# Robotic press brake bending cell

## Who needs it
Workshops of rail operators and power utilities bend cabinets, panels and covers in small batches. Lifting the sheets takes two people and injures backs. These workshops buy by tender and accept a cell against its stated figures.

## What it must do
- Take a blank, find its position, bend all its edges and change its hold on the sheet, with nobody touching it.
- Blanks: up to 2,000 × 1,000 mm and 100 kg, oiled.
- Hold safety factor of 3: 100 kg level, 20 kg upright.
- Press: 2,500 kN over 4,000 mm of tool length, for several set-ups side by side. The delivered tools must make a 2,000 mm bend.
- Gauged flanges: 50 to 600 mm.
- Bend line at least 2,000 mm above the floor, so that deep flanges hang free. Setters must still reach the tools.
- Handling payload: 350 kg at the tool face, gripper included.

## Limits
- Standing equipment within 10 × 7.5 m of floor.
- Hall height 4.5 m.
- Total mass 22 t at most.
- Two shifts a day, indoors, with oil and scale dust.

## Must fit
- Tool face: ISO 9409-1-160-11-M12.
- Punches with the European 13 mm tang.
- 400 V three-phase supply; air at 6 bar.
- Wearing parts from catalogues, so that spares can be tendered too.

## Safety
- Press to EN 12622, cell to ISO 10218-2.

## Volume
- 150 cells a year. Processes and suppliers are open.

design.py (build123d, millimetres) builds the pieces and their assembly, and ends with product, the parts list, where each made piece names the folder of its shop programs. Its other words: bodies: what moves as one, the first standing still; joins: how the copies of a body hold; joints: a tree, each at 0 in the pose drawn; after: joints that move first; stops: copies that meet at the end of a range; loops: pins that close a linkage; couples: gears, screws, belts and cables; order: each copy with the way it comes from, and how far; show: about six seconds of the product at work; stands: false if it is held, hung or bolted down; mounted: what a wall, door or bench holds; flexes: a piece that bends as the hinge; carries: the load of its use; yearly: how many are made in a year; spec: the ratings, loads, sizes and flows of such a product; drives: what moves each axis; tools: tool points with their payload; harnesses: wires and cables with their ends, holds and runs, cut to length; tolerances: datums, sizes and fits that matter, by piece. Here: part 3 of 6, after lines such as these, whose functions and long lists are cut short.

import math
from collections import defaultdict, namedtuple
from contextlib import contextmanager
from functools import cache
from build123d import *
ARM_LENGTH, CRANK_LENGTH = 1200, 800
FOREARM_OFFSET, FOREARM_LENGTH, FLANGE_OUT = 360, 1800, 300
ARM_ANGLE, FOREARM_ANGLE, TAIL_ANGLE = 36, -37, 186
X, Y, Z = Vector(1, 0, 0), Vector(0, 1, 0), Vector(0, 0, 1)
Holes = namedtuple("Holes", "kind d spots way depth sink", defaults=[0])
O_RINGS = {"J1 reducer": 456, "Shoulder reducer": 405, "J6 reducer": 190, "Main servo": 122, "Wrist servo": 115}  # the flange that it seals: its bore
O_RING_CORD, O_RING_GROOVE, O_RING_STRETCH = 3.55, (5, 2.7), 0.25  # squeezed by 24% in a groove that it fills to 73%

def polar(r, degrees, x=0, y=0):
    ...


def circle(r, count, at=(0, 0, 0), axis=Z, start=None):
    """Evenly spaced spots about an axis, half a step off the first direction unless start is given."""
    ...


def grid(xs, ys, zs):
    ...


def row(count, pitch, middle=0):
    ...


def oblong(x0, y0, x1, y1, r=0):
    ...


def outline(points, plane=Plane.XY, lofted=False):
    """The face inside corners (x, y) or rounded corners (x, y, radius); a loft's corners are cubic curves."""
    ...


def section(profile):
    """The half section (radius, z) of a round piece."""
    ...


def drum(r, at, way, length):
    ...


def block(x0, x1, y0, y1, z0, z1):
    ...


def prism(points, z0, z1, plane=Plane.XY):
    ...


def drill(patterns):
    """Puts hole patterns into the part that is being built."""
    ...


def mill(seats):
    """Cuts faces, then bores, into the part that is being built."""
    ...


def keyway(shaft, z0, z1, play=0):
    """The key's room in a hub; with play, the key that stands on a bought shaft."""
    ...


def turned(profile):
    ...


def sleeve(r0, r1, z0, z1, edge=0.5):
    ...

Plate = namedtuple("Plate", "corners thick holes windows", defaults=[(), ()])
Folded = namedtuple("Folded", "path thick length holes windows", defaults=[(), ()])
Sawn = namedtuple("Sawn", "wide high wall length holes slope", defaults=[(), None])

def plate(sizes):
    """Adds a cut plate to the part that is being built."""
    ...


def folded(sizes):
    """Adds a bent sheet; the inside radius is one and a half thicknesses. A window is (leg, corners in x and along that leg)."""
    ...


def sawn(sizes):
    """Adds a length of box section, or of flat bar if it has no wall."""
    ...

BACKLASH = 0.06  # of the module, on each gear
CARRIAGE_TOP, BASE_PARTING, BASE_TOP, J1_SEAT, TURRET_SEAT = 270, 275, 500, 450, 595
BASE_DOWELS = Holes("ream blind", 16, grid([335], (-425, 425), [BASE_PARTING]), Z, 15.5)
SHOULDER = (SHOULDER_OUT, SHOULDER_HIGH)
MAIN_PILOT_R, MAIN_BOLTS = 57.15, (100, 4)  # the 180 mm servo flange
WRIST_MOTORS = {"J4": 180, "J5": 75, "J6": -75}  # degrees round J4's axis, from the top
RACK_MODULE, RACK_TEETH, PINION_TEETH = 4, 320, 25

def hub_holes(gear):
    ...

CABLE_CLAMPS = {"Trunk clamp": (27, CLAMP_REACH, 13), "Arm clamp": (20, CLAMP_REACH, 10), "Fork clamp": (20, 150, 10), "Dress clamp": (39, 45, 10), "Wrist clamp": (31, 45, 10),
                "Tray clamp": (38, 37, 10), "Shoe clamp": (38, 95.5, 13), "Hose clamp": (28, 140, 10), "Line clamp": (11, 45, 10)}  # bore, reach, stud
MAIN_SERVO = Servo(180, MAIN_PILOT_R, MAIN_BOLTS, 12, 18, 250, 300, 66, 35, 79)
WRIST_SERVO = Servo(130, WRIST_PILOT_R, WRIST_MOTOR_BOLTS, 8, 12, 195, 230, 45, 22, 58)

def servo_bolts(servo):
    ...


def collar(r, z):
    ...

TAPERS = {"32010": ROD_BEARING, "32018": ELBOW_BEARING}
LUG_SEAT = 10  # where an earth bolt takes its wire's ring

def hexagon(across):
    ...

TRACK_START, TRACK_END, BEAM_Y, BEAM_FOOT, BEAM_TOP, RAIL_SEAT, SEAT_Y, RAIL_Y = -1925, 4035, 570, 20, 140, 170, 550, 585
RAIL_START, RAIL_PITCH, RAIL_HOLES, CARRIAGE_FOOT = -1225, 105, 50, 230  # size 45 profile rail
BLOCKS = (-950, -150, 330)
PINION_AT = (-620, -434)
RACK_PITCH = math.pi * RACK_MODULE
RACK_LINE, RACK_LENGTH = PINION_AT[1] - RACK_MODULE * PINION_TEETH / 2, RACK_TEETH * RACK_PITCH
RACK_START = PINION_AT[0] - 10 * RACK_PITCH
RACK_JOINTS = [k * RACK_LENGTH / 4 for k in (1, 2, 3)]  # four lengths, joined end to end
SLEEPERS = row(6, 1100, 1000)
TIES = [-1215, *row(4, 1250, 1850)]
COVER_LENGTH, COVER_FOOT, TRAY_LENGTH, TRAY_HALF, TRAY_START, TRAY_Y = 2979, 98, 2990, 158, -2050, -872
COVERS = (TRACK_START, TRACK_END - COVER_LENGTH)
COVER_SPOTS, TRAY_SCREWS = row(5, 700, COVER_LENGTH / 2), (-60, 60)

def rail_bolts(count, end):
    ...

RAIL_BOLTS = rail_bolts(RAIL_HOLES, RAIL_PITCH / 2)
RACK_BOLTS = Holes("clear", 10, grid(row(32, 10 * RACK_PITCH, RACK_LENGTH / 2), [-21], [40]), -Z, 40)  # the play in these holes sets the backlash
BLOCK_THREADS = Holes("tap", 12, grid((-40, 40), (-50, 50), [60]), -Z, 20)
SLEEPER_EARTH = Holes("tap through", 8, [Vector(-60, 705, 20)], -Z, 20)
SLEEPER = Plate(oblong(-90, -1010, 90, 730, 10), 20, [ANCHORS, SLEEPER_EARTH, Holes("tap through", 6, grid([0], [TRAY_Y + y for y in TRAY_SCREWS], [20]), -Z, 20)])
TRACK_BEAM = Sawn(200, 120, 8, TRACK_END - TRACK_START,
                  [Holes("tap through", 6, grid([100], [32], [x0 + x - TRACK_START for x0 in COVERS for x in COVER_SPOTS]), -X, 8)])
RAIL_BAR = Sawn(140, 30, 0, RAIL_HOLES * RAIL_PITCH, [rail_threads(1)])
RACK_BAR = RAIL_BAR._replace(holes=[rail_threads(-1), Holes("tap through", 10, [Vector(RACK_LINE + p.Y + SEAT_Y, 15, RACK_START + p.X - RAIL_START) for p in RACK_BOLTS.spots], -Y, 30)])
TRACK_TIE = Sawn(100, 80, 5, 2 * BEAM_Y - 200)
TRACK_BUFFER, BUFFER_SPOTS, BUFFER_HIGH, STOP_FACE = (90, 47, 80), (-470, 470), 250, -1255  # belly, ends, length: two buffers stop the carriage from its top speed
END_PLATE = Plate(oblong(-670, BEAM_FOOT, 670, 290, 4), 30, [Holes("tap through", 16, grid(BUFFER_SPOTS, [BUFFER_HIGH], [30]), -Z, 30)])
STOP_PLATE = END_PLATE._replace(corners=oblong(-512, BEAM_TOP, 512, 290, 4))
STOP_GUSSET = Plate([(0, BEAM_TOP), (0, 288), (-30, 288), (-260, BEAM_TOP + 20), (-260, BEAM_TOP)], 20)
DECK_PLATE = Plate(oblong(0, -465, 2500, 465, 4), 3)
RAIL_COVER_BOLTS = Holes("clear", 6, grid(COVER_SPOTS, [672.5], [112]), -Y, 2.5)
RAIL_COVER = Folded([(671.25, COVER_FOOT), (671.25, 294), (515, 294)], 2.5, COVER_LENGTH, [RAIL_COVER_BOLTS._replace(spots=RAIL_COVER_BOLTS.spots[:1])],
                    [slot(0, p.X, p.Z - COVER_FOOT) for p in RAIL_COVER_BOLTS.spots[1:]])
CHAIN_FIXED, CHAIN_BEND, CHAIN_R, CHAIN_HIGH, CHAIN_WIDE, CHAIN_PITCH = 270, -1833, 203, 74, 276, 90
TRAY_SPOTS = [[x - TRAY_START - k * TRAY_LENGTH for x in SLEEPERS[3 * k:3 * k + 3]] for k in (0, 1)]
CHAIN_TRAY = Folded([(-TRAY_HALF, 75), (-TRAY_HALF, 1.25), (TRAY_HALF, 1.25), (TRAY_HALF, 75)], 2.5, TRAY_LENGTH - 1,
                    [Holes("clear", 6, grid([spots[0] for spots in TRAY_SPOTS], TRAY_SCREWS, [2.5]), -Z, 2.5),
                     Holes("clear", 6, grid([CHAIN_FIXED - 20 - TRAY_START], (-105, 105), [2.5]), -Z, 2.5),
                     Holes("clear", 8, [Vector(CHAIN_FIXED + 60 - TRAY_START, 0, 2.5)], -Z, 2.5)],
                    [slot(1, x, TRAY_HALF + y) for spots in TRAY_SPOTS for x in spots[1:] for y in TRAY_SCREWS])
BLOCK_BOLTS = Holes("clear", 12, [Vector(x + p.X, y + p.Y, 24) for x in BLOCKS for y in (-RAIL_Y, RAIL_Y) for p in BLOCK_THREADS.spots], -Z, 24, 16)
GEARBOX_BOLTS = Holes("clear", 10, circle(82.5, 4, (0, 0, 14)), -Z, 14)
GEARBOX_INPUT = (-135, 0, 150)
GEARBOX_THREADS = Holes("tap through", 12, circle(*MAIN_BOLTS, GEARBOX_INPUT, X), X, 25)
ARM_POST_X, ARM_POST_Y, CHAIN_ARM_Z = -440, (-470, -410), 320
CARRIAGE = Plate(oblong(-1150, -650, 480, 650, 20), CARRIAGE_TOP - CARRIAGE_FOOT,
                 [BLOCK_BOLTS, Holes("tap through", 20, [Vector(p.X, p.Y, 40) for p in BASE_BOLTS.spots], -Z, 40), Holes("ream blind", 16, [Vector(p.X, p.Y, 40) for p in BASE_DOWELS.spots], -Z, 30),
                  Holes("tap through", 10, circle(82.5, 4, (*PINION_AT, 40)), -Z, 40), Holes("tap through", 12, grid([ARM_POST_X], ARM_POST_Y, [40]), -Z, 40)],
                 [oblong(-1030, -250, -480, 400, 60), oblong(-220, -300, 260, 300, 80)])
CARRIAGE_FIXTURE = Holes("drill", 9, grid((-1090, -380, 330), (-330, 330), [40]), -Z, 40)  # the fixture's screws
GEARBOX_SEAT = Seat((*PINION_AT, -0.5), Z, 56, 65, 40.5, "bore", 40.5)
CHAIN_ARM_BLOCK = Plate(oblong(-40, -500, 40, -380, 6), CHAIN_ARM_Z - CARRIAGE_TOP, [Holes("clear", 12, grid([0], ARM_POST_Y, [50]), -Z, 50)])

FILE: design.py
CHAIN_ARM_BOLTS = Holes("clear", 12, grid([y + 1025 for y in ARM_POST_Y], [0], [5]), -Z, 5)
CHAIN_ARM = Folded([(-80, 45), (-80, 2.5), (80, 2.5), (80, 45)], 5, 650, [CHAIN_ARM_BOLTS])
SHOE_START, SHOE_Z = -900, CHAIN_ARM_Z + 45
CHAIN_SHOE = Folded([(-150, 62), (-150, 2.5), (150, 2.5)], 5, 790, [Holes("clear", 8, grid([30], (-105, 105), [5]), -Z, 5), Holes("clear", 8, grid([170], [0], [5]), -Z, 5)])
CHAIN_LOW = BEAM_FOOT + 2.5 + CHAIN_HIGH / 2
CHAIN_FOOT_BOLTS = Holes("clear", 6, grid([CHAIN_FIXED - 20], (-105, 105), [BEAM_FOOT + 12.5]), -Z, 10)
CHAIN_BOLTS = Holes("clear", 8, grid([SHOE_START + 30], (-105, 105), [SHOE_Z + 15]), -Z, 10)


@cache
def make_sleeper():
    with BuildPart() as part:
        plate(SLEEPER)
    return part.part


@cache
def make_track_beam():
    with BuildPart() as part:
        sawn(TRACK_BEAM)
    return part.part


@cache
def make_rail_bar():
    with BuildPart() as part:
        sawn(RAIL_BAR)
    return part.part


@cache
def make_rack_bar():
    with BuildPart() as part:
        sawn(RACK_BAR)
    return part.part


@cache
def make_track_tie():
    with BuildPart() as part:
        sawn(TRACK_TIE)
    return part.part


@cache
def make_track_end_plate():
    with BuildPart() as part:
        plate(END_PLATE)
    return part.part


@cache
def make_track_stop_plate():
    with BuildPart() as part:
        plate(STOP_PLATE)
    return part.part


@cache
def make_stop_gusset():
    with BuildPart() as part:
        plate(STOP_GUSSET)
    return part.part


@cache
def make_deck_plate():
    with BuildPart() as part:
        plate(DECK_PLATE)
    return part.part


@cache
def make_rail_cover():
    with BuildPart() as part:
        folded(RAIL_COVER)
    return part.part


@cache
def make_chain_tray():
    with BuildPart() as part:
        folded(CHAIN_TRAY)
    return part.part


@cache
def make_carriage_plate():
    with BuildPart() as part:
        plate(CARRIAGE)
        mill([GEARBOX_SEAT._replace(r0=0)])
        drill([CARRIAGE_FIXTURE])
    return part.part


@cache
def make_chain_arm_block():
    with BuildPart() as part:
        plate(CHAIN_ARM_BLOCK)
    return part.part


@cache
def make_chain_arm():
    with BuildPart() as part:
        folded(CHAIN_ARM)
    return part.part


@cache
def make_chain_shoe():
    with BuildPart() as part:
        folded(CHAIN_SHOE)
    return part.part


@cache
def make_rack():
    """Its pitch line is the x axis; each length starts and ends in the middle of a gap. The four are drawn as one body, slit at the joints."""
    m, lean = RACK_MODULE, math.tan(math.radians(20))
    half = RACK_PITCH / 4 + BACKLASH * m / 2
    gap = [(s * (half + y * lean), y) for s, ys in ((1, (-1.25 * m, m + 1)), (-1, (m + 1, -1.25 * m))) for y in ys]
    with BuildPart() as part:
        extrude(outline(oblong(0.2, m - 40, RACK_LENGTH - 0.2, m)), 40)
        add([prism([(x + k * RACK_PITCH, y) for x, y in gap], -1, 41) for k in range(RACK_TEETH + 1)], clean=False, mode=Mode.SUBTRACT)
        add([block(x - 0.2, x + 0.2, m - 38, m + 1, -1, 41) for x in RACK_JOINTS], clean=False, mode=Mode.SUBTRACT)
        drill([RACK_BOLTS])
    return part.part


def rail_section(play=0):
    half = [(22.5 + play, 0), (22.5 + play, 12), (16 + play, 17), (16 + play, 24 - play), (22.5 + play, 30 - play), (22.5 + play, 34 + play), (19, 38 + play)]
    return half + [(-y, z) for y, z in half[::-1]]


@cache
def make_profile_rail(count, end):
    with BuildPart() as part:
        extrude(outline(rail_section(), Plane.YZ), (count - 1) * RAIL_PITCH + 2 * end)
        drill([rail_bolts(count, end)])
    return part.part


@cache
def make_rail_block():
    with BuildPart() as part:
        extrude(outline(oblong(-60, 10, 60, 60, 2), Plane.YZ), 70, both=True)
        extrude(outline(rail_section(0.04), Plane.YZ), 71, both=True, mode=Mode.SUBTRACT)
        drill([BLOCK_THREADS])
    return part.part


@cache
def make_track_gearbox_case():
    x, _, z = GEARBOX_INPUT
    with BuildPart() as part:
        plate(Plate(oblong(-71, -71, 71, 71, 8), 14, [GEARBOX_BOLTS]))
        revolve(turned([(0, -15), (64.98, -15, 1), (64.98, 5), (68, 5), (68, 225, 6), (0, 225)]), Axis.Z)
        add(drum(62, GEARBOX_INPUT, X, -x))
        extrude(outline(oblong(-90, z - 90, 90, z + 90, 14), Plane.YZ.offset(x)), 25)
        add([drum(MAIN_PILOT_R, GEARBOX_INPUT, X, 5), drum(20.05, (0, 0, -16), Z, 136)], mode=Mode.SUBTRACT)
        add([drum(29.05, GEARBOX_INPUT, X, 160), drum(33, (x + 90, 0, z), X, 10.1), drum(40, (0, 0, 19.95), Z, 40.1)], mode=Mode.SUBTRACT)
        drill([GEARBOX_THREADS])
    return part.part


@cache
def make_track_gearbox_output():
    with BuildPart() as part:
        revolve(turned([(0, -101), (20, -101, 1), (20, 20), (39.5, 20), (39.5, 60), (20, 60), (20, 119.9), (0, 119.9)]), Axis.Z)
        add(keyway(40, -99, -61, 0.3))
    return part.part


@cache
def make_track_gearbox_input():
    with BuildPart() as part:
        revolve(turned([(17.5, -12, 1), (29, -12), *collar(29, -95.05)[::-1], (29, -159), (0, -159), (0, -81), (17.5, -81)]), Axis.Z)
        add(keyway(35, -81, -11), mode=Mode.SUBTRACT)
    return part.part


@cache
def make_energy_chain():
    """Two side bands with their cross bars, and a bracket at each end."""
    top, end, half = CHAIN_LOW + 2 * CHAIN_R, SHOE_START + 50, CHAIN_HIGH / 2
    band = [(CHAIN_FIXED, CHAIN_LOW - half), (CHAIN_FIXED, CHAIN_LOW + half), (CHAIN_BEND - CHAIN_R + half, CHAIN_LOW + half, CHAIN_R - half), (CHAIN_BEND - CHAIN_R + half, top - half, CHAIN_R - half),
            (SHOE_START - 40, top - half), (SHOE_START, SHOE_Z + 5), (end, SHOE_Z + 5), (end, top + half, 30),
            (CHAIN_BEND - CHAIN_R - half, top + half, CHAIN_R + half), (CHAIN_BEND - CHAIN_R - half, CHAIN_LOW - half, CHAIN_R + half)]
    links = [Pos(x, 0, z) for z, last in ((CHAIN_LOW, CHAIN_FIXED), (top, SHOE_START)) for x in range(CHAIN_BEND + CHAIN_PITCH // 2, last, CHAIN_PITCH)]
    links += [Pos(CHAIN_BEND, 0, CHAIN_LOW + CHAIN_R) * Rot(0, 180 * (k + 0.5) / 7, 0) * Pos(0, 0, -CHAIN_R) for k in range(7)]
    bars = [block(-22, 22, 10 - CHAIN_WIDE / 2, CHAIN_WIDE / 2 - 10, z - 2.5, z + 2.5) for z in (9.5 - half, half - 9.5)]
    with BuildPart() as part:
        for y in (-CHAIN_WIDE / 2, CHAIN_WIDE / 2 - 14):
            extrude(outline(band, Plane.XZ.offset(y)), 14)
        add([link * bar for link in links for bar in bars] + [block(SHOE_START + 5, end - 2, 10 - CHAIN_WIDE / 2, CHAIN_WIDE / 2 - 10, SHOE_Z + 5, SHOE_Z + 15)], clean=False)
        add(block(CHAIN_FIXED - 40, CHAIN_FIXED - 2, 10 - CHAIN_WIDE / 2, CHAIN_WIDE / 2 - 10, CHAIN_LOW - half, CHAIN_LOW - half + 10), clean=False)
        drill([CHAIN_BOLTS, CHAIN_FOOT_BOLTS])
    return part.part


# ---------------------------------------------------------------- press brake (origin on the floor under the middle of the bend line)
PRESS_AT = (2025, 3020)
BED_LENGTH, PLINTH_TOP, BED_TOP, TABLE_TOP, DIE_TOP, PUNCH_TIP, CLAMP_FOOT, RAM_FOOT, PRESS_TOP = 4000, 1050, 1950, 2040, 2200, 2350, 2510, 2675, 4025
FRAME_IN, FRAME_THICK, FRAME_SEAM, FRAME_BACK, FRAME_TOP, THROAT, PLINTH_X = 1695, 60, 1500, 1850, 3750, 400, 1755  # 3390 mm between the uprights
FRAME_OUT, CYLINDER_X = FRAME_IN + FRAME_THICK, FRAME_IN + FRAME_THICK / 2
CYLINDER_HALF, CYLINDER_FOOT, CYLINDER_TOP, PISTON_HIGH = 170, 3310, 3770, 90
RAM_SHOULDER, RAM_SEAT, STROKE = 2950, 3220, (-161, 39)  # 3 mm sheet is pinched at -147 and stands at 90 degrees at -157
CLAMPS = row(20, 200)
PUNCHES = {"Short punch": (835, (-1582, 1582)), "Long punch": (1150, [-50])}
PLINTH_PLATE = Plate(oblong(-220, -50, 220, FRAME_BACK, 6), 20, [Holes("drill", 26, grid((-160, 160), (100, 1700), [20]), -Z, 20)])  # for M24 anchors
PLINTH_WEB = Plate(oblong(-30, 20, 1830, PLINTH_TOP - 20), 20)
PLINTH_END = Plate(oblong(-215, 20, 215, PLINTH_TOP - 20), 15)
PLINTH_RIB = Plate(oblong(10, 20, 210, PLINTH_TOP - 20), 15)
PLINTH_RIBS = row(4, 372, 900)
# A cylinder stands in its frame's plane and thrusts up against its flange's nose; the screws take only the couple
FRAME_FRONT, NOSE_TOP, FLANGE_WIDE, FLANGE_BACK, NOSE_BACK, RELIEF_BACK, FLANGE_TAIL = 210, PRESS_TOP - 15, 200, 305, 490, 245, (190, 3000)
THRUST_FACE, BARREL_FACE = [(y, CYLINDER_TOP) for y in (30, 130)], [(CYLINDER_HALF, z) for z in (CYLINDER_TOP - 160, CYLINDER_FOOT - 30)]  # both are milled
NOSE_RELIEF = [(140, CYLINDER_TOP + 10, 10), (RELIEF_BACK, CYLINDER_TOP + 10, 100), (RELIEF_BACK, CYLINDER_TOP - 125, 40)]
# The flange is welded through to the frame from both sides, and runs out where the frame's edge carries little; the seam's bevels are left off
FLANGE_SEAM = [(FRAME_FRONT, FLANGE_TAIL[1]), (FLANGE_BACK, 3250, 40), (FLANGE_BACK, 3520, 30), (NOSE_BACK, 3585, 60), (NOSE_BACK, NOSE_TOP)]
CYLINDER_BOLTS = Holes("clear", 20, grid([FLANGE_BACK], row(4, 45, CYLINDER_FOOT + 100), row(2, 140, FLANGE_WIDE / 2)), -X, FLANGE_BACK - CYLINDER_HALF)
CYLINDER_FLANGE = Plate([FLANGE_TAIL, *FLANGE_SEAM, (THRUST_FACE[0][0], NOSE_TOP, 10), *THRUST_FACE, *NOSE_RELIEF, *BARREL_FACE], FLANGE_WIDE, [CYLINDER_BOLTS])
GAUGE_SPOTS, GAUGE_FOOT, GAUGE_Y = (480, 1150), 1960, 560
GUARD_BACK, GUARD_OUT, GUARD_FOOT, GUARD_HIGH = 800, 2265, 1550, 1450
GUARD_BOLTS = Holes("clear", 8, grid(row(3, 575, GUARD_HIGH / 2), [FRAME_OUT + 2], [620]), -Y, 2)
HOOD_IN, HOOD_OUT, HOOD_FOOT, HOOD_FRONT, HOOD_BACK, FASCIA_FRONT = 1375, 2030, 3130, -325, 305, -200
HOOD_HIGH = PRESS_TOP - HOOD_FOOT
STAY_LEVELS, STAY_Y, STAY_PITCH = row(2, 580, HOOD_HIGH / 2), 260, 50
HOOD_BOLTS = Holes("clear", 8, grid(STAY_LEVELS, [HOOD_OUT + 2], row(2, STAY_PITCH, STAY_Y)), -Y, 2)
PENDANT_AT = (1340, 3385)
CABINET_BOLTS = Holes("clear", 12, grid([FRAME_OUT + 10], (1000, 1450), (1535, 3095)), -X, 10)
GLAND_WINDOWS = [oblong(1000, z - 90, 1250, z + 90, 60) for z in (1700, 2900)]  # the cabinet's leads pass the frame on its neutral axis
FRAME_EARTH = Holes("tap", 8, [Vector(1350, 1700)], Z, 16)
LEFT_FRAME = Plate([(40, PLINTH_TOP), (FRAME_SEAM, PLINTH_TOP), (FRAME_SEAM, FRAME_TOP), (1150, FRAME_TOP, 40), (750, NOSE_TOP, 40), *FLANGE_SEAM[::-1],
                    (FRAME_FRONT, 2720, 10), (THROAT, 2720, 120), (THROAT, BED_TOP - 10, 120), (40, BED_TOP - 10)], FRAME_THICK,
                   [Holes("tap", 8, [Vector(p.Z, GUARD_FOOT + p.X) for p in GUARD_BOLTS.spots], Z, 20), Holes("tap", 12, grid(GAUGE_SPOTS, [GAUGE_FOOT - 30], [FRAME_THICK]), -Z, 28)])
SIDE_FRAME = LEFT_FRAME._replace(windows=GLAND_WINDOWS, holes=[
    *(h._replace(spots=[Vector(p.X, p.Y, FRAME_THICK - p.Z) for p in h.spots], way=-h.way) for h in LEFT_FRAME.holes), FRAME_EARTH,
    Holes("drill", 50, [Vector(PENDANT_AT)], Z, FRAME_THICK), Holes("tap", 8, circle(70, 4, (*PENDANT_AT, FRAME_THICK)), -Z, 20),
    Holes("tap", 12, [Vector(p.Y, p.Z, FRAME_THICK) for p in CABINET_BOLTS.spots], -Z, 26)])
FRAME_HEEL = Plate(oblong(FRAME_SEAM, PLINTH_TOP, FRAME_BACK, FRAME_TOP), FRAME_THICK)  # welded on, as the whole frame is wider than the cutting table
TABLE_SPOTS, BED_STRAPS = row(6, 760), (-1880, 1880)
BED_STRAP = Plate(oblong(-75, 1100, 75, 1880, 4), 20, [Holes("clear", 8, grid((-50, 50), row(3, 320, 1490), [20]), -Z, 20)])
LASER_BOLTS = Holes("clear", 8, grid([BED_LENGTH / 2 + 12], [0], (2735, 2845)), -X, 12)
PRESS_BED = Sawn(80, 850, 0, 3960, [Holes("tap", 12, grid([0], [425], [1980 + x for x in TABLE_SPOTS]), -Y, 28),
                                    Holes("tap", 8, [Vector(-40, p.Y - BED_TOP + 425, 1980 + x + p.X) for x in BED_STRAPS for p in BED_STRAP.holes[0].spots], X, 20)])
ROD_FOOT = 205
ROD_FOOT_BOLTS = Holes("clear", 16, grid(row(2, 2 * ROD_FOOT - 40), [0], [RAM_SEAT + 30]), -Z, 30)
RAM_HIGH = RAM_SHOULDER - RAM_FOOT
GUIDE_X, GUIDE_AT, GUIDE_FOOT, RAM_RAIL = 1600, 2814, RAM_FOOT + 10, (4, 32.5)  # a rail on the ram's back at each side (holes, end length) runs in a block on the frame
GUIDE_HOLES = [GUIDE_FOOT + RAM_RAIL[1] + k * RAIL_PITCH for k in range(RAM_RAIL[0])]
GUIDE_BOLTS = Holes("clear", 12, [Vector(GUIDE_X + p.Y, 130, 75 + p.X) for p in BLOCK_THREADS.spots], -Y, 40)
GUIDE_BRACKET = Plate([(GUIDE_X - 70, 90, 5), (FRAME_IN, 90, 5), (FRAME_IN, 380, 5), (FRAME_IN - 30, 380, 5), (FRAME_IN - 30, 130, 5), (GUIDE_X - 70, 130, 5)], 150, [GUIDE_BOLTS])
RAM_BEAM = Sawn(60, RAM_HIGH, 0, BED_LENGTH, [Holes("tap", 12, grid([-30], [25 - RAM_HIGH / 2], [BED_LENGTH / 2 + x for x in CLAMPS]), X, 28),
                                              Holes("tap", 12, grid([30], [z - RAM_FOOT - RAM_HIGH / 2 for z in GUIDE_HOLES[:3]], row(2, 2 * GUIDE_X, BED_LENGTH / 2)), -X, 28),
                                              *(Holes("tap", 8, [Vector(0, p.Z - RAM_FOOT - RAM_HIGH / 2, z) for p in LASER_BOLTS.spots], way, 20) for z, way in ((0, Z), (BED_LENGTH, -Z)))])
RAM_TOP, RAM_SEAM, RAM_FILLET = 3640, 1250, 140  # the seam stands clear of the fillet, which rises from the rod's seat behind the hood
RAM_WEB = Plate(oblong(-RAM_SEAM, RAM_SHOULDER, RAM_SEAM, RAM_TOP), RAM_BEAM.wide)  # web and pads are butt welded on and ground flush, as the whole ram is longer than the cutting table
RAM_PAD = Plate([(RAM_SEAM - CYLINDER_X, RAM_SHOULDER), (230, RAM_SHOULDER), (230, RAM_SEAT), (-ROD_FOOT - RAM_FILLET, RAM_SEAT, RAM_FILLET), (-ROD_FOOT - RAM_FILLET, RAM_TOP), (RAM_SEAM - CYLINDER_X, RAM_TOP)],
                RAM_BEAM.wide, [Holes("tap", 16, [Vector(p.X, RAM_SEAT, 30) for p in ROD_FOOT_BOLTS.spots], -Y, 30),  # the left pad is turned over, so the rail's thread is tapped from both faces
                                *(Holes("tap", 12, grid([GUIDE_X - CYLINDER_X], GUIDE_HOLES[3:], [z]), way, 28) for z, way in ((0, Z), (RAM_BEAM.wide, -Z)))])
LINE_PITCH = 800
LINE_CLAMPS = {line: Holes("tap through", 8, grid([y], [200], row(3, -LINE_PITCH, 1400)), -Y, 12) for line, y in (("Pressure", -40), ("Return", 40), ("Valve", 150), ("Gauge", 160))}
PRESS_TIE = Sawn(400, 400, 12, 2 * FRAME_IN, [LINE_CLAMPS["Gauge"]])
HOOD_STAY = Sawn(80, 30, 0, HOOD_OUT - CYLINDER_X - FLANGE_WIDE / 2, [Holes("tap", 8, grid(row(2, STAY_PITCH), [0], [0]), Z, 20)])
FASCIA_BOLTS = Holes("clear", 8, grid(row(2, 115, HOOD_HIGH / 2), [HOOD_IN + 1], [-120]), -Y, 2)
CYLINDER_HOOD = Folded([(HOOD_IN, -45), (HOOD_IN, HOOD_FRONT), (HOOD_OUT + 1, HOOD_FRONT), (HOOD_OUT + 1, HOOD_BACK)], 2, HOOD_HIGH, [HOOD_BOLTS, FASCIA_BOLTS])
HOOD_LID = Plate(oblong(HOOD_IN - 1, HOOD_FRONT - 1, HOOD_OUT + 2, HOOD_BACK, 5), 2)
ROD_GUARD = Folded([(HOOD_FRONT + 1, HOOD_FOOT + 15), (-205, HOOD_FOOT + 15), (-205, 2985), (-160, 2885), (-106, 2885)], 2, 590, windows=[(1, oblong(205, 23, 385, 59, 6))])
LIGHT_LEAD = (1150, FASCIA_FRONT + 30, 3489)
FASCIA = Folded([(-45, 3490), (FASCIA_FRONT, 3490), (FASCIA_FRONT, PRESS_TOP - 1), (HOOD_BACK, PRESS_TOP - 1)], 2, 2 * HOOD_IN - 2, [Holes("drill", 16, [Vector(HOOD_IN - 1 + LIGHT_LEAD[0], LIGHT_LEAD[1], LIGHT_LEAD[2] + 2)], -Z, 2)])
FASCIA_END = Plate([(FASCIA_FRONT + 1, 3491, 4), (-45, 3491), (-45, PRESS_TOP - 42, 20), (HOOD_BACK - 10, PRESS_TOP - 42), (HOOD_BACK - 10, PRESS_TOP - 2),
                    (FASCIA_FRONT + 1, PRESS_TOP - 2, 4)], 8,
                   [Holes("tap through", 8, [Vector(p.Z, HOOD_FOOT + p.X) for p in FASCIA_BOLTS.spots], Z, 8)])


def side_guard(side):
    """It wraps round the throat, which stays open. The window and the slots lie at the same heights on both guards."""
    at = lambda z: z if side > 0 else GUARD_HIGH - z
    cut = lambda z0, z1, y0, y1, r: (1, oblong(min(at(z0), at(z1)), y0, max(at(z0), at(z1)), y1, r))
    return Folded([(GUARD_OUT - 45, 0), (GUARD_OUT, 0), (GUARD_OUT, GUARD_BACK), (FRAME_OUT + 1, GUARD_BACK), (FRAME_OUT + 1, THROAT + 20)], 2, GUARD_HIGH,
                  [GUARD_BOLTS], [cut(520, 1230, 190, 520, 20), *(cut(z, z + 100, y - 5, y + 5, 4) for y in row(8, 80, 400) for z in (70, 200, 330))])


GUARD_WINDOW = Plate(oblong(170, GUARD_FOOT + 500, 540, GUARD_FOOT + 1250, 20), 4)
GUARD_SHELF = Plate([(FRAME_OUT + 2, THROAT + 20), (GUARD_OUT - 1, 130), (GUARD_OUT - 1, GUARD_BACK - 1, 4), (FRAME_OUT + 2, GUARD_BACK - 1, 4)], 2)
FINGERS, FINGER_REACH, GAUGE_LENGTH = (-1450, -450, 150, 1530), 460, 2 * FRAME_IN - 40  # their tips reach 12.5 mm above the die, and gauge flanges of 40 to 670 mm
FINGER_BOLTS = Holes("clear", 10, grid((-20, 20), [60], [20]), -Y, 60)
GAUGE_TIP = 20  # how far the bought tip stands out; it is part of the finger's reach
GAUGE_TIP_THREAD = Holes("tap", 10, [Vector(GAUGE_TIP - FINGER_REACH, 24, 20)], X, 20)
GAUGE_STOP = Plate([(GAUGE_TIP - FINGER_REACH, 0, 3), (40, 0, 3), (40, 60, 6), (-140, 60, 40), (GAUGE_TIP - FINGER_REACH, 42, 3)], 40, [FINGER_BOLTS, GAUGE_TIP_THREAD])
GAUGE_BEAM = Sawn(80, 100, 0, GAUGE_LENGTH, [Holes("clear", 12, grid([0], [50], (50, GAUGE_LENGTH - 50)), -Y, 100),
                                             Holes("tap", 10, [Vector(p.X, 50, GAUGE_LENGTH / 2 + x) for x in FINGERS for p in FINGER_BOLTS.spots], -Y, 24)])


@cache
def make_plinth_plate():
    with BuildPart() as part:
        plate(PLINTH_PLATE)
    return part.part


@cache
def make_plinth_web():
    with BuildPart() as part:
        plate(PLINTH_WEB)
    return part.part


@cache
def make_plinth_end():
    with BuildPart() as part:
        plate(PLINTH_END)
    return part.part


@cache
def make_plinth_rib():
    with BuildPart() as part:
        plate(PLINTH_RIB)
    return part.part


@cache
def make_right_side_frame():
    with BuildPart() as part:
        plate(SIDE_FRAME)
    return part.part


@cache
def make_left_side_frame():
    with BuildPart() as part:
        plate(LEFT_FRAME)
    return part.part


@cache
def make_frame_heel():
    with BuildPart() as part:
        plate(FRAME_HEEL)
    return part.part


@cache
def make_press_bed():
    with BuildPart() as part:
        sawn(PRESS_BED)
    return part.part


@cache
def make_ram_beam():
    with BuildPart() as part:
        sawn(RAM_BEAM)
    return part.part


@cache
def make_ram_web():
    with BuildPart() as part:
        plate(RAM_WEB)
    return part.part


@cache
def make_press_tie():
    with BuildPart() as part:
        sawn(PRESS_TIE)
    return part.part


@cache
def make_oil_tank():
    with BuildPart() as part:
        sawn(OIL_TANK)
    return part.part


@cache
def make_cylinder_hood():
    with BuildPart() as part:
        folded(CYLINDER_HOOD)
    return part.part


@cache
def make_hood_lid():
    with BuildPart() as part:
        plate(HOOD_LID)
    return part.part


@cache
def make_rod_guard():
    with BuildPart() as part:
        folded(ROD_GUARD)
    return part.part


@cache
def make_fascia():
    with BuildPart() as part:
        folded(FASCIA)
    return part.part


@cache
def make_right_side_guard():
    with BuildPart() as part:
        folded(side_guard(1))
    return part.part


@cache
def make_left_side_guard():
    with BuildPart() as part:
        folded(side_guard(-1))
    return part.part


@cache
def make_guard_window():
    with BuildPart() as part:
        plate(GUARD_WINDOW)
    return part.part


@cache
def make_guard_shelf():
    with BuildPart() as part:
        plate(GUARD_SHELF)
    return part.part


@cache
def make_cylinder_flange():
    with BuildPart() as part:
        plate(CYLINDER_FLANGE)
    return part.part


@cache
def make_guide_bracket():
    with BuildPart() as part:
        plate(GUIDE_BRACKET)
    return part.part


@cache
def make_ram_pad():
    with BuildPart() as part:
        plate(RAM_PAD)
    return part.part


@cache
def make_hood_stay():
    with BuildPart() as part:
        sawn(HOOD_STAY)
    return part.part


@cache
def make_fascia_end():
    with BuildPart() as part:
        plate(FASCIA_END)
    return part.part


@cache
def make_gauge_beam():
    with BuildPart() as part:
        sawn(GAUGE_BEAM)
    return part.part


@cache
def make_gauge_stop():
    with BuildPart() as part:
        plate(GAUGE_STOP)
    return part.part


# ---------------------------------------------------------------- the press's bought units
PISTON_AT = CYLINDER_FOOT + 100 - STROKE[0]
TABLE_BOLTS = Holes("clear", 12, grid(TABLE_SPOTS, [0], [BED_TOP + 20]), -Z, 20, 50)
CLAMP_BOLT = Holes("clear", 12, [Vector(0, -48, RAM_FOOT + 25)], Y, 18)
GAUGE_UNIT_BOLTS = Holes("clear", 12, grid([-18], GAUGE_SPOTS, [GAUGE_FOOT - 30]), X, 18)
GAUGE_TRAVEL = (-60, 570)
GAUGE_THREAD = Holes("tap", 12, [Vector(0, 0, 60)], -Z, 26)
PUMP_BOLTS = Holes("clear", 12, grid((-250, 250), (-130, 130), [30]), -Z, 30)
TANK_AT, PUMP_X, PUMP_PIPES = (700, 3340), 1250, (-200, 120)  # 480 litres; the pump's suction and return pipes
PREFILL_X, PREFILL_AT = 1190, 3230  # where the cylinders draw their oil in the fast approach
TANK_BREATHER = Holes("tap through", 20, [Vector(-130, 200, FRAME_IN)], -Y, 12)
TANK_DRAIN = Holes("tap through", 20, [Vector(0, -200, FRAME_IN)], Y, 12)
TANK_OUTLETS, TANK_VALVE = Holes("drill", 50, grid([-200], [PREFILL_AT - TANK_AT[1]], row(2, -2 * PREFILL_X, FRAME_IN)), X, 12), 45
OIL_TANK = PRESS_TIE._replace(holes=[Holes("tap through", 12, [Vector(p.Y, 200, FRAME_IN + PUMP_X + p.X) for p in PUMP_BOLTS.spots], -Y, 12), *list(LINE_CLAMPS.values())[:3],
                                     Holes("drill", 50, grid([0], [200], [FRAME_IN + PUMP_X + x for x in PUMP_PIPES]), -Y, 12), TANK_BREATHER, TANK_DRAIN, TANK_OUTLETS])
CYLINDER_THREADS = Holes("tap", 20, [Vector(p.Z - FLANGE_WIDE / 2, CYLINDER_HALF, p.Y) for p in CYLINDER_BOLTS.spots], -Y, 28)
PANEL_HANGS = Vector(1600, 0, -705)
PANEL_TILT = Pos(PANEL_HANGS + (-10, 0, 30)) * Rot(0, 0, 15) * Rot(-12, 0, 0)
PENDANT_BOLTS = Holes("clear", 8, circle(70, 4, (14, 0, 0), X), -X, 14)

@cache
def make_cylinder_barrel():
    """280 mm bore, 200 mm stroke, with the valve block on top."""
    half = CYLINDER_HALF
    with BuildPart() as part:
        extrude(outline(oblong(-half, -half, half, half, 20), Plane.XY.offset(CYLINDER_FOOT)), CYLINDER_TOP - CYLINDER_FOOT)
        add(block(-160, 160, -150, 20, CYLINDER_TOP, CYLINDER_TOP + 150))
        add([drum(132.55, (0, 0, CYLINDER_FOOT - 1), Z, 102), drum(140, (0, 0, CYLINDER_FOOT + 100), Z, PISTON_HIGH + STROKE[1] - STROKE[0])], mode=Mode.SUBTRACT)
        drill([CYLINDER_THREADS])
    return part.part


@cache
def make_cylinder_rod():
    with BuildPart() as part:
        revolve(section([(0, RAM_SEAT), (132.5, RAM_SEAT), (132.5, PISTON_AT), (139.95, PISTON_AT), (139.95, PISTON_AT + PISTON_HIGH), (0, PISTON_AT + PISTON_HIGH)]), Axis.Z)
        extrude(outline(oblong(-ROD_FOOT, -40, ROD_FOOT, 40, 10), Plane.XY.offset(RAM_SEAT)), 30)
        drill([ROD_FOOT_BOLTS])
    return part.part


@cache
def make_crowning_table():
    with BuildPart() as part:
        extrude(outline([(-90, BED_TOP), (90, BED_TOP), (90, TABLE_TOP, 6), (30, TABLE_TOP), (30, TABLE_TOP - 20), (-30, TABLE_TOP - 20), (-30, TABLE_TOP), (-90, TABLE_TOP, 6),
                         (-90, BED_TOP + 55), (-82, BED_TOP + 45), (-90, BED_TOP + 35)], Plane.YZ), BED_LENGTH / 2, both=True)
        drill([TABLE_BOLTS])
    return part.part


@cache
def make_crowning_drive():
    """The gear motor and scale at the crowning table's end."""
    x = BED_LENGTH / 2
    with BuildPart() as part:
        extrude(outline(oblong(x, -90, x + 200, 30, 8), Plane.XY.offset(BED_TOP - 60)), 120)
        add([block(x - 250, x + 20, -125, -90, BED_TOP - 20, BED_TOP + 70), drum(52, (x + 140, -30, BED_TOP - 60), -Z, 240), block(x + 100, x + 180, -100, -60, BED_TOP - 190, BED_TOP - 90)])
    return part.part


@cache
def make_laser_guard():
    """A laser guard's head on its slide and bracket, at the ram's end."""
    x = BED_LENGTH / 2
    with BuildPart() as part:
        extrude(outline(oblong(x + 155, -18, x + 191, 18, 4), Plane.XY.offset(2620)), 690)
        add([block(x, x + 12, -30, 30, 2720, 2860), block(x + 12, x + 200, -26, 26, 2760, 2820), block(x + 110, x + 205, -45, 45, 2540, 2620)])
        drill([LASER_BOLTS])
    return part.part


@cache
def make_bed_strap():
    with BuildPart() as part:
        plate(BED_STRAP)
    return part.part


@cache
def make_work_light():
    with BuildPart() as part:
        extrude(outline(oblong(LIGHT_LEAD[1] - 16, LIGHT_LEAD[2] - 22, LIGHT_LEAD[1] + 16, LIGHT_LEAD[2], 4), Plane.YZ), 1250, both=True)
    return part.part


@cache
def make_die(length):
    half = [(30, TABLE_TOP - 20), (30, TABLE_TOP + 1), (55, TABLE_TOP + 1), (55, TABLE_TOP + 45), (35, TABLE_TOP + 55), (35, DIE_TOP), (12, DIE_TOP)]
    with BuildPart() as part:
        extrude(outline([*half, (0, DIE_TOP - 13), *((-y, z) for y, z in half[::-1])], Plane.YZ), length / 2, both=True)
    return part.part


@cache
def make_punch(length):
    """Its tang is 13 mm thick and 30 high (European style)."""
    with BuildPart() as part:
        extrude(outline([(0, PUNCH_TIP), (8, PUNCH_TIP + 10), (20, PUNCH_TIP + 90), (20, CLAMP_FOOT), (6, CLAMP_FOOT), (6, CLAMP_FOOT + 30), (-7, CLAMP_FOOT + 30), (-7, PUNCH_TIP + 9)], Plane.YZ), length / 2, both=True)
    return part.part


@cache
def make_punch_clamp():
    with BuildPart() as part:
        extrude(outline([(-45, CLAMP_FOOT), (-7, CLAMP_FOOT), (-7, CLAMP_FOOT + 31), (6, CLAMP_FOOT + 31), (6, CLAMP_FOOT), (30, CLAMP_FOOT), (30, RAM_FOOT), (-30, RAM_FOOT), (-30, RAM_FOOT + 42),
                         (-48, RAM_FOOT + 42), (-48, RAM_FOOT - 40), (-62, RAM_FOOT - 50), (-62, CLAMP_FOOT + 25)], Plane.YZ), 75, both=True)
        add([drum(16, (-30, -60, CLAMP_FOOT + 70), -Y, 24), block(-30, 90, -82, -72, CLAMP_FOOT + 60, CLAMP_FOOT + 80)])
        drill([CLAMP_BOLT])
    return part.part


@cache
def make_gauge_unit():
    """A ball screw slide with its servo; it is screwed to the face x = 0 and is alike at both ends of its foot."""
    middle = sum(GAUGE_SPOTS) / 2
    with BuildPart() as part:
        add([block(-130, 0, middle - 400, middle + 400, GAUGE_FOOT, GAUGE_FOOT + 60), block(-18, 0, middle - 380, middle + 380, GAUGE_FOOT - 55, GAUGE_FOOT)])
        add(prism([(-110.05, GAUGE_FOOT + 19.95), (-29.95, GAUGE_FOOT + 19.95), (-49.9, GAUGE_FOOT + 60), (-90.1, GAUGE_FOOT + 60)], -middle - 375, -middle + 375, Plane.XZ), mode=Mode.SUBTRACT)
        add(block(-120, -40, middle - 90, middle + 90, GAUGE_FOOT - 80, GAUGE_FOOT))
        drill([GAUGE_UNIT_BOLTS])
    return part.part


@cache
def make_gauge_tip():
    with BuildPart() as part:
        extrude(outline(hexagon(17)), GAUGE_TIP)
        add(drum(5, (0, 0, 0), -Z, 16))
    return part.part


@cache
def make_gauge_slider():
    with BuildPart() as part:
        extrude(outline([(-40, -40), (40, -40), (20, 0), (20, 2), (55, 2), (55, 60), (-55, 60), (-55, 2), (-20, 2), (-20, 0)], Plane.XZ), 60, both=True)
        drill([GAUGE_THREAD])
    return part.part


@cache
def make_pump_unit():
    with BuildPart() as part:
        plate(Plate(oblong(-290, -160, 290, 160, 10), 30, [PUMP_BOLTS]))
        add([drum(115, (-200, 0, 140), X, 560), drum(80, (-420, 0, 140), X, 220), block(60, 220, -70, 70, 240, 300)])
        add([drum(21, (x, 0, 0), -Z, 330) - drum(18, (x, 0, 0), -Z, 330) for x in PUMP_PIPES])
    return part.part


@cache
def make_tank_valve():
    with BuildPart() as part:
        revolve(turned(sleeve(0, 48, 0, TANK_VALVE, 2)), Axis.Z)
        add([drum(12, (0, 0, 24), Y, 80), block(-110, 12, 80, 88, 12, 36)])
    return part.part


@cache
def make_tank_breather():
    with BuildPart() as part:
        revolve(turned([(6, -12), (10, -12, 1), (10, 0), (16, 0), (16, 20), (35, 20), (35, 60, 5), (0, 60), (0, 40), (6, 40)]), Axis.Z)
    return part.part


@cache
def make_press_cabinet():
    with BuildPart() as part:
        add(block(FRAME_OUT, 2082, 950, 1880, 1560, 3070))
        add([block(2082, 2100, 970, 1860, 1580, 3050), drum(22, (2100, 1230, 2390), X, 37)])
        add([block(FRAME_OUT, FRAME_OUT + 10, p.Y - 25, p.Y + 25, p.Z - 25, p.Z + 25) for p in CABINET_BOLTS.spots])
        drill([CABINET_BOLTS])
    return part.part


@cache
def make_pendant_arm():
    """The control panel's swing arm, from the flange on the side frame."""
    path = [Vector(p) for p in ((14, 0, 0), (110, 0, 0), (110, 0, 50), (1390, 0, 50), (1390, 0, -200), (PANEL_HANGS.X, 0, -200), PANEL_HANGS)]
    with BuildPart() as part:
        add(drum(90, (0, 0, 0), X, 14))
        add([drum(r, a, b - a, (b - a).length) for a, b, r in zip(path, path[1:], (40, 44, 36, 40, 28, 22))])
        add([Solid.make_sphere(r).moved(Pos(p)) for p, r in zip(path[1:], (48, 49, 47, 43, 31))])
        add([drum(60, (1390, 0, -115), Z, 80), drum(55, PANEL_HANGS + Z * 42, Z, 45)])
        drill([PENDANT_BOLTS])
    return part.part


@cache
def make_panel_case():
    with BuildPart() as part:
        add(PANEL_TILT * prism(oblong(-300, -578, 300, 0, 14), -45, 45, Plane.XZ))
        add([PANEL_TILT * block(-266, 266, -50, -42, -462, -105), drum(22, PANEL_HANGS, Z, 60)], mode=Mode.SUBTRACT)
    return part.part


@cache
def make_touch_screen():
    with BuildPart() as part:
        add(PANEL_TILT * block(-265, 265, -46, -42, -461, -106))
    return part.part


@cache
def make_robot_controller():
    with BuildPart() as part:
        extrude(outline(oblong(-460, 0, 460, 520, 12), Plane.XY.offset(60)), 980)
        add([block(-440, 440, 20, 500, 0, 60), block(-450, 450, -16, 0, 80, 760), block(-450, 450, -22, 0, 775, 915), drum(30, (-210, -16, 670), -Y, 30)])
        add([block(460, 600, 120, 400, 690, 880), drum(22, (300, -22, 845), -Y, 25)])
    return part.part


# ---------------------------------------------------------------- squaring table, regrip stand and steps
TABLE_AT, TABLE_LEGS, TABLE_TILT, TABLE_HIGH = (5075, 50), ((-500, 500), (-1250, 0, 1250)), (-4, -4), 550
TABLE_SLOPE = (math.tan(math.radians(-TABLE_TILT[1])) / math.cos(math.radians(TABLE_TILT[0])), math.tan(math.radians(TABLE_TILT[0])))
TABLE_HALF = TABLE_LEGS[0][1] / math.cos(math.radians(TABLE_TILT[1]))
LEG_SPOTS = [(x, y) for x in TABLE_LEGS[0] for y in TABLE_LEGS[1]]
FOOT_ANCHOR = Holes("clear", 16, [Vector(110, 0, 12)], -Z, 12)
TABLE_FOOT = Plate(oblong(-50, -50, 150, 50, 10), 12, [FOOT_ANCHOR])
TABLE_SIDE_RAIL, TABLE_CROSS_RAIL = Sawn(30, 40, 3, 1200), Sawn(30, 40, 3, 950)
TABLE_TOP_RAIL, TABLE_TOP_TIE = Sawn(70, 40, 3, 2640), Sawn(40, 40, 2, 2 * TABLE_HALF - 70)
BALL_STUDS = Holes("clear", 8, grid(row(3, 300), row(6, 420), [3]), -Z, 3)
TABLE_SHEET = Plate(oblong(-545, -1310, 545, 1310, 10), 3, [BALL_STUDS, Holes("drill", 24, grid(row(6, 150), row(11, 210, 52), [3]), -Z, 3)])
LONG_FENCE, SHORT_FENCE = Sawn(10, 30, 0, 2500), Sawn(10, 30, 0, 1000)


def table_leg(k):
    x, y = LEG_SPOTS[k]
    return Sawn(50, 50, 3, TABLE_HIGH + x * TABLE_SLOPE[0] + y * TABLE_SLOPE[1] - TABLE_FOOT.thick, slope=TABLE_SLOPE)


@cache
def make_table_foot():
    with BuildPart() as part:
        plate(TABLE_FOOT)
    return part.part


@cache
def make_table_leg(k):
    with BuildPart() as part:
        sawn(table_leg(k))
    return part.part


@cache
def make_table_side_rail():
    with BuildPart() as part:
        sawn(TABLE_SIDE_RAIL)
    return part.part


@cache
def make_table_cross_rail():
    with BuildPart() as part:
        sawn(TABLE_CROSS_RAIL)
    return part.part


@cache
def make_table_top_rail():
    with BuildPart() as part:
        sawn(TABLE_TOP_RAIL)
    return part.part


@cache
def make_table_top_tie():
    with BuildPart() as part:
        sawn(TABLE_TOP_TIE)
    return part.part


@cache
def make_table_sheet():
    with BuildPart() as part:
        plate(TABLE_SHEET)
    return part.part


@cache
def make_long_fence():
    with BuildPart() as part:
        sawn(LONG_FENCE)
    return part.part


@cache
def make_short_fence():
    with BuildPart() as part:
        sawn(SHORT_FENCE)
    return part.part


@cache
def make_ball_unit():
    with BuildPart() as part:
        revolve(section([(0, -12), (4, -12), (4, 0), (12, 0), (12, 15, 2), (7, 15), (5, 20, 5), (0, 20)]), Axis.Z)
    return part.part


REGRIP_AT, REGRIP_POSTS, REGRIP_BEAM_AT = (6370, 225), (-995, -245, 245, 995), 1880
POST_ANCHORS = Holes("clear", 16, grid((-105, 175), [45], [15]), -Z, 15)
POST_FOOT = Plate(oblong(-140, -80, 210, 80, 10), 15, [POST_ANCHORS])
REGRIP_POST = Sawn(100, 100, 4, REGRIP_BEAM_AT - 15)
FOOT_GUSSET = Plate([(50, 15), (190, 15), (190, 30), (62, 300), (50, 300)], 8)
HEAD_GUSSET = Plate([(-50, REGRIP_BEAM_AT - 40), (-50, REGRIP_BEAM_AT + 60), (-210, REGRIP_BEAM_AT + 60), (-210, REGRIP_BEAM_AT + 48), (-62, REGRIP_BEAM_AT - 40)], 8)
REGRIP_BEAM = Sawn(100, 60, 4, 2100)
REGRIP_TIE = Sawn(60, 60, 3, 650)
PAD_SPOTS = (60, 240, 420)
REGRIP_ARM = Sawn(80, 40, 4, 930, [Holes("drill", 13, grid([0], [20], PAD_SPOTS), -Y, 4)])


@cache
def make_post_foot():
    with BuildPart() as part:
        plate(POST_FOOT)
    return part.part


@cache
def make_regrip_post():
    with BuildPart() as part:
        sawn(REGRIP_POST)
    return part.part


@cache
def make_foot_gusset():
    with BuildPart() as part:
        plate(FOOT_GUSSET)
    return part.part


@cache
def make_head_gusset():
    with BuildPart() as part:
        plate(HEAD_GUSSET)
    return part.part


@cache
def make_regrip_beam():
    with BuildPart() as part:
        sawn(REGRIP_BEAM)
    return part.part


@cache
def make_regrip_tie():
    with BuildPart() as part:
        sawn(REGRIP_TIE)
    return part.part


@cache
def make_regrip_arm():
    with BuildPart() as part:
        sawn(REGRIP_ARM)
    return part.part


STEPS_AT, STEP_WIDE, STEP_RISE, STEP_RUN, STEP_COUNT = (2500, 1190), 1130, 220, 280, 4
STEP_TUBE, STEPS_BACK = 40, STEP_COUNT * STEP_RUN - 4
STEP = Folded([(-1.5, 4), (-1.5, STEP_RISE + 1.5), (STEP_RUN - 4, STEP_RISE + 1.5)], 3, STEP_WIDE)
STEP_POST = Sawn(STEP_TUBE, STEP_TUBE, 3, STEP_RISE - STEP_TUBE)
STEP_BEARER = STEP_POST._replace(length=STEP_WIDE - 2 * STEP_TUBE)  # two under each tread


def step_rail(k):
    return STEP_POST._replace(length=STEPS_BACK - k * STEP_RUN - 5)


@cache
def make_step_tread():
    with BuildPart() as part:
        folded(STEP)
    return part.part


@cache
def make_step_rail(k):
    with BuildPart() as part:
        sawn(step_rail(k))
    return part.part


@cache
def make_step_post():
    with BuildPart() as part:
        sawn(STEP_POST)
    return part.part


@cache
def make_step_bearer():
    with BuildPart() as part:
        sawn(STEP_BEARER)
    return part.part


# ---------------------------------------------------------------- where the links stand
FLOOR = Location()
TURRET = Rot(90, 0, 0)
AT_SHOULDER = TURRET * Pos(*SHOULDER)
LOWER_ARM = AT_SHOULDER * Rot(0, 0, ARM_ANGLE)
CRANK = AT_SHOULDER * Rot(0, 0, FOREARM_ANGLE + TAIL_ANGLE)
TIE_ROD = AT_SHOULDER * Pos(*polar(CRANK_LENGTH, FOREARM_ANGLE + TAIL_ANGLE)) * Rot(0, 0, ARM_ANGLE)
ELBOW = AT_SHOULDER * Pos(*polar(ARM_LENGTH, ARM_ANGLE)) * Rot(0, 0, FOREARM_ANGLE)
FOREARM = ELBOW * Pos(0, FOREARM_OFFSET)
WRIST = FOREARM * Pos(FOREARM_LENGTH, 0)
TILT = WRIST * Rot(0, 0, -90 - FOREARM_ANGLE)
ALONG_X = Plane.YZ.location  # turns a round piece's axis onto a link's x
OVER = Rot(180, 0, 0)
FACING, STANDING, ALONG_Y = Rot(90, 0, 0), Plane.ZX.location, Rot(0, 0, 90) * ALONG_X
SIDES = (FLOOR, OVER)

# ---------------------------------------------------------------- putting it together
PLACES, BODIES, JOINS = defaultdict(list), defaultdict(list), []
BENCHES = [[]]  # the order of assembly, and above it the groups that are being built aside


def point(frame, *at):
    return [round(c, 3) for c in (frame * Pos(*at)).position]


def heading(frame, way):
    return [round(c, 6) for c in (frame * Pos(way)).position - frame.position]


def spot(frame, at, up):
    return frame * Plane(Vector(at), z_dir=up).location


def copy_of(piece, link, place):
    PLACES[piece].append(place)
    BODIES[link].append(f"{piece}-{len(PLACES[piece])}")
    return BODIES[link][-1]


def step(copies, frame, *moves):
    """Lists a step; the moves lead from its place outward, in the frame's directions."""
    way = {"path": [heading(frame, m) for m in moves]} if moves[1:] else {"from": heading(frame, moves[0].normalized()), "travel": round(moves[0].length)}
    BENCHES[-1].append({"put": copies, **way})
    return copies


def put(piece, link, place, move=Z * 60, on=(), how="press"):
    name, = step([copy_of(piece, link, place)], place, move)
    JOINS.extend([name, other, how] for other in ([on] if isinstance(on, str) else on))
    return name


def put_all(piece, link, places, move=Z * 60, on=None, how="press"):
    names = step([copy_of(piece, link, place) for place in places], places[0], move)
    JOINS.extend([name, on, how] for name in names if on)
    return names


def weld(piece, place, on=(), move=Z * 200, link="floor"):
    name, = step([copy_of(piece, link, place)], FLOOR, move)
    JOINS.extend([name, other, "weld"] for other in ([on] if isinstance(on, str) else on))
    return name


def unit(frame, move, *parts):
    return step([copy_of(*part) for part in parts], frame, move)


def screws(link, frame, holes, length, out=None, travel=None):
    """out: the move that leads on from a spot into the open, where something stands over it."""
    names = [copy_of(f"Screw M{holes.d}x{length}", link, spot(frame, p, -holes.way)) for p in holes.spots]
    back = holes.way * -(travel or length + holes.sink + 2)
    for copies, *moves in [([name], back, out(p)) for name, p in zip(names, holes.spots)] if out else [(names, back)]:
        step(copies, frame, *moves)


def nuts(link, frame, holes, *moves):
    """A nut at the far end of each hole."""
    names = [copy_of(f"Nut M{holes.d}", link, spot(frame, p + holes.way * holes.depth, holes.way)) for p in holes.spots]
    step(names, frame, *(moves or [holes.way * 20]))


def pin_pair(size, link, frame, spots, seat):
    """A round dowel, and a diamond pin that is relieved toward it."""
    a, b = map(Vector, spots)
    put(f"Dowel {size}", link, frame * Pos(a), on=seat)
    put(f"Diamond pin {size}", link, frame * Plane(b, x_dir=(a - b).normalized(), z_dir=Z).location, on=seat)


def bearing(code, place, housing, shaft, seat, move=Z * 60):
    """Puts a bearing into its seat; gives the inner ring."""
    outer, inner = unit(place, move, (f"Bearing {code} outer ring", housing, place), (f"Bearing {code} inner ring", shaft, place))
    JOINS.append([outer, seat, "press" if code in TAPERS else "glue"])
    return inner


@contextmanager
def aside(name, frame, *moves):
    BENCHES.append([])
    yield
    steps = BENCHES.pop()
    BENCHES[-1].append({"group": name, "steps": steps})
    step(["@" + name], frame, *moves)


def in_mesh(direction, teeth):
    """How far a pinion is turned that stands in that direction from its wheel."""
    return direction + 180 + (180 + direction * teeth[1]) / teeth[0]


def o_ring(flange, link, face, grooved, *moves):
    """Stretches a flange's O-ring into its groove, which is open toward the face's z."""
    ring, = step([copy_of(f"O-ring {O_RINGS[flange]}", link, face * Pos(0, 0, -O_RING_GROOVE[1] / 2))], face, *(moves or [Z * 30]))
    JOINS.append([ring, grooved, "press"])  # it grips the groove's inner wall, and is drawn unsqueezed


def grease_plugs(link, frame, holes):
    put_all("Set screw M8x10", link, [spot(frame, p, -holes.way) for p in holes.spots], Z * 12)


MOTOR_SEATS = {"J1": "Turret-1", "J2": "Shoulder plate-1", "J3": "Shoulder plate-2"} | dict.fromkeys(WRIST_MOTORS, "Wrist motor plate-1")
SERVOS = {}  # axis: stator, rotor, where the stator stands, sizes


def servo(axis, link, place, turn=0, pinion=None, move=Z * 100, out=None):
    """A servo with its O-ring, its pinion (piece, sizes, place on the rotor) and its four screws."""
    size, sizes = ("Wrist", WRIST_SERVO) if axis in WRIST_MOTORS else ("Main", MAIN_SERVO)
    shaft = place * Rot(0, 0, turn)
    parts = (f"{size} servo stator", link, place), (f"{size} servo rotor", f"{axis} rotor", shaft)
    moves = [move, out] if out else [move]
    if axis in MOTOR_SEATS:
        o_ring(f"{size} servo", link, place, MOTOR_SEATS[axis], *moves)
    if pinion:
        piece, gear, seat = pinion
        with aside(f"{axis} servo", place, *moves):
            stator, rotor = unit(place, move, *parts)
            put(piece, f"{axis} rotor", shaft * seat, Z * (-70 * heading(seat, Z)[2]))
            for holes in hub_holes(gear):
                put("Set screw M6x8", f"{axis} rotor", spot(shaft * seat, holes.spots[0], -holes.way), Z * 12)
    else:
        stator, rotor = unit(place, move, *parts)
    screws(link, place, servo_bolts(sizes), {12: 40, 8: 30}[sizes.screw], out and (lambda p: out), out and sizes.length + 22)
    SERVOS[axis] = stator, rotor, place, sizes


HOLDS, EARTHS = {}, {}


def earth_bolt(name, link, frame, holes):
    place = spot(frame, holes.spots[0], -holes.way)
    EARTHS[name] = {"on": put("Earth bolt", link, place, Z * 16), "by": "ring M8", "at": point(place, 0, 0, LUG_SEAT), "row": heading(place, Z)}


def cable_clamp(name, piece, link, frame, holes, along):
    place = frame * Plane(holes.spots[0], x_dir=along, z_dir=-holes.way).location
    HOLDS[name] = {"by": put(piece, link, place, Z * 12), "at": point(place, 0, 0, CABLE_CLAMPS[piece][1]), "along": heading(place, X)}


# ---------------------------------------------------------------- the track's assembly
sleepers = put_all("Sleeper", "floor", [Pos(x, 0) for x in SLEEPERS])
MOUNTED = sleepers[:]  # the floor anchors belong to the site
BEAM_MIDDLE, TIE_TOP = (BEAM_FOOT + BEAM_TOP) / 2, 120
far_beam = weld("Track beam", Pos(TRACK_START, BEAM_Y, BEAM_MIDDLE) * ALONG_X, sleepers)
near_beam = weld("Track beam", Pos(TRACK_END, -BEAM_Y, BEAM_MIDDLE) * Rot(0, 0, 180) * ALONG_X, sleepers)
ties = [weld("Track tie", Pos(x, -TRACK_TIE.length / 2, BEAM_MIDDLE) * ALONG_Y, [near_beam, far_beam]) for x in TIES]
weld("Rail bar", Pos(RAIL_START, SEAT_Y, RAIL_SEAT - 15) * ALONG_X, far_beam)
weld("Rack bar", Pos(RAIL_START, -SEAT_Y, RAIL_SEAT - 15) * ALONG_X, near_beam)
for x in (TRACK_START - END_PLATE.thick, TRACK_END):
    weld("Track end plate", Pos(x, 0) * ALONG_X, [near_beam, far_beam])
weld("Track stop plate", Pos(STOP_FACE - STOP_PLATE.thick, 0) * ALONG_X, [near_beam, far_beam])
for y, beam in ((-500, near_beam), (500, far_beam)):
    weld("Stop gusset", Pos(STOP_FACE - STOP_PLATE.thick, y + STOP_GUSSET.thick / 2) * FACING, [beam, "Track stop plate-1"])
weld("Deck plate", Pos(TIES[0] + 15, 0, TIE_TOP), ties[:3])
weld("Deck plate", Pos(TIES[0] + 2516, 0, TIE_TOP), ties[3:])
put_all("Track buffer", "floor", [spot(FLOOR, (STOP_FACE, y, BUFFER_HIGH), X) for y in BUFFER_SPOTS], Z * 28)
put_all("Track buffer", "floor", [spot(FLOOR, (TRACK_END, y, BUFFER_HIGH), -X) for y in BUFFER_SPOTS], Z * 28)
put("Rack", "floor", Pos(RACK_START, RACK_LINE, RAIL_SEAT))
screws("floor", PLACES["Rack"][0], RACK_BOLTS, 60)
for y in (-RAIL_Y, RAIL_Y):
    put("Profile rail", "floor", Pos(RAIL_START, y, RAIL_SEAT))
    screws("floor", Pos(RAIL_START, y, RAIL_SEAT), RAIL_BOLTS, 45)
    for x in reversed(BLOCKS):
        step([copy_of("Rail block", "carriage", Pos(x, y, RAIL_SEAT))], FLOOR, X * (RAIL_START - 100 - x), Z * 200)
for k, spots in enumerate(TRAY_SPOTS):
    place = Pos(TRAY_START + k * TRAY_LENGTH, TRAY_Y, BEAM_FOOT)
    if k:
        put("Chain tray", "floor", place)
    else:
        with aside("chain tray", place, Z * 60):
            put("Chain tray", "floor", place)
            cable_clamp("tray", "Tray clamp", "floor", place, CHAIN_TRAY.holes[2], -X)
            nuts("floor", place, CHAIN_TRAY.holes[2])
    screws("floor", place, CHAIN_TRAY.holes[0]._replace(spots=grid(spots, TRAY_SCREWS, [CHAIN_TRAY.thick])), 16)
put("Carriage plate", "carriage", Pos(0, 0, CARRIAGE_FOOT), Z * 100)
screws("carriage", Pos(0, 0, CARRIAGE_FOOT), BLOCK_BOLTS, 40)
pin_pair("16x50", "carriage", Pos(0, 0, CARRIAGE_FOOT + 10), [(p.X, p.Y) for p in BASE_DOWELS.spots], "Carriage plate-1")
GEARBOX = Pos(*PINION_AT, CARRIAGE_TOP)
TRACK_MOTOR, TRACK_SHAFT = GEARBOX * Pos(GEARBOX_INPUT) * Rot(0, -90, 0), GEARBOX * Rot(0, 0, -90)
with aside("track drive", FLOOR, Z * 120):
    unit(FLOOR, Z * 60, ("Track gearbox case", "carriage", GEARBOX), ("Track gearbox output", "track pinion", TRACK_SHAFT), ("Track gearbox input", "track rotor", TRACK_MOTOR))
    put("Track pinion", "track pinion", TRACK_SHAFT * Pos(0, 0, -99), Z * -60, "Track gearbox output-1")
screws("carriage", GEARBOX, GEARBOX_BOLTS, 35, lambda p: Vector(0, 3 * p.Y, 100))
servo("track", "carriage", TRACK_MOTOR)
for place in [Pos(x, 0) for x in COVERS] + [Pos(x + COVER_LENGTH, 0) * Rot(0, 0, 180) for x in COVERS]:
    put("Rail cover", "floor", place, Y * 200)
    screws("floor", place, RAIL_COVER_BOLTS, 12)
CHAIN_ARM_AT = Pos(ARM_POST_X, -1025, CHAIN_ARM_Z) * Rot(0, 0, 90)
put("Chain arm block", "carriage", Pos(ARM_POST_X, 0, CARRIAGE_TOP))
with aside("chain arm", FLOOR, Z * 80):
    weld("Chain shoe", Pos(SHOE_START, TRAY_Y, SHOE_Z), weld("Chain arm", CHAIN_ARM_AT, link="carriage"), link="carriage")
screws("carriage", CHAIN_ARM_AT, CHAIN_ARM_BOLTS, 80)
step([copy_of("Energy chain", "floor", Pos(0, TRAY_Y))], FLOOR, Z * 12, X * -2400)
screws("floor", Pos(0, TRAY_Y), CHAIN_FOOT_BOLTS, 20)
nuts("floor", PLACES["Chain tray"][0], CHAIN_TRAY.holes[1], Z * -9, Y * -300)
screws("carriage", Pos(0, TRAY_Y), CHAIN_BOLTS, 25)
cable_clamp("shoe", "Shoe clamp", "carriage", PLACES["Chain shoe"][0], CHAIN_SHOE.holes[1], -X)
for holes in CHAIN_SHOE.holes:
    nuts("carriage", PLACES["Chain shoe"][0], holes)
earth_bolt("track", "floor", PLACES["Sleeper"][-1], SLEEPER_EARTH)
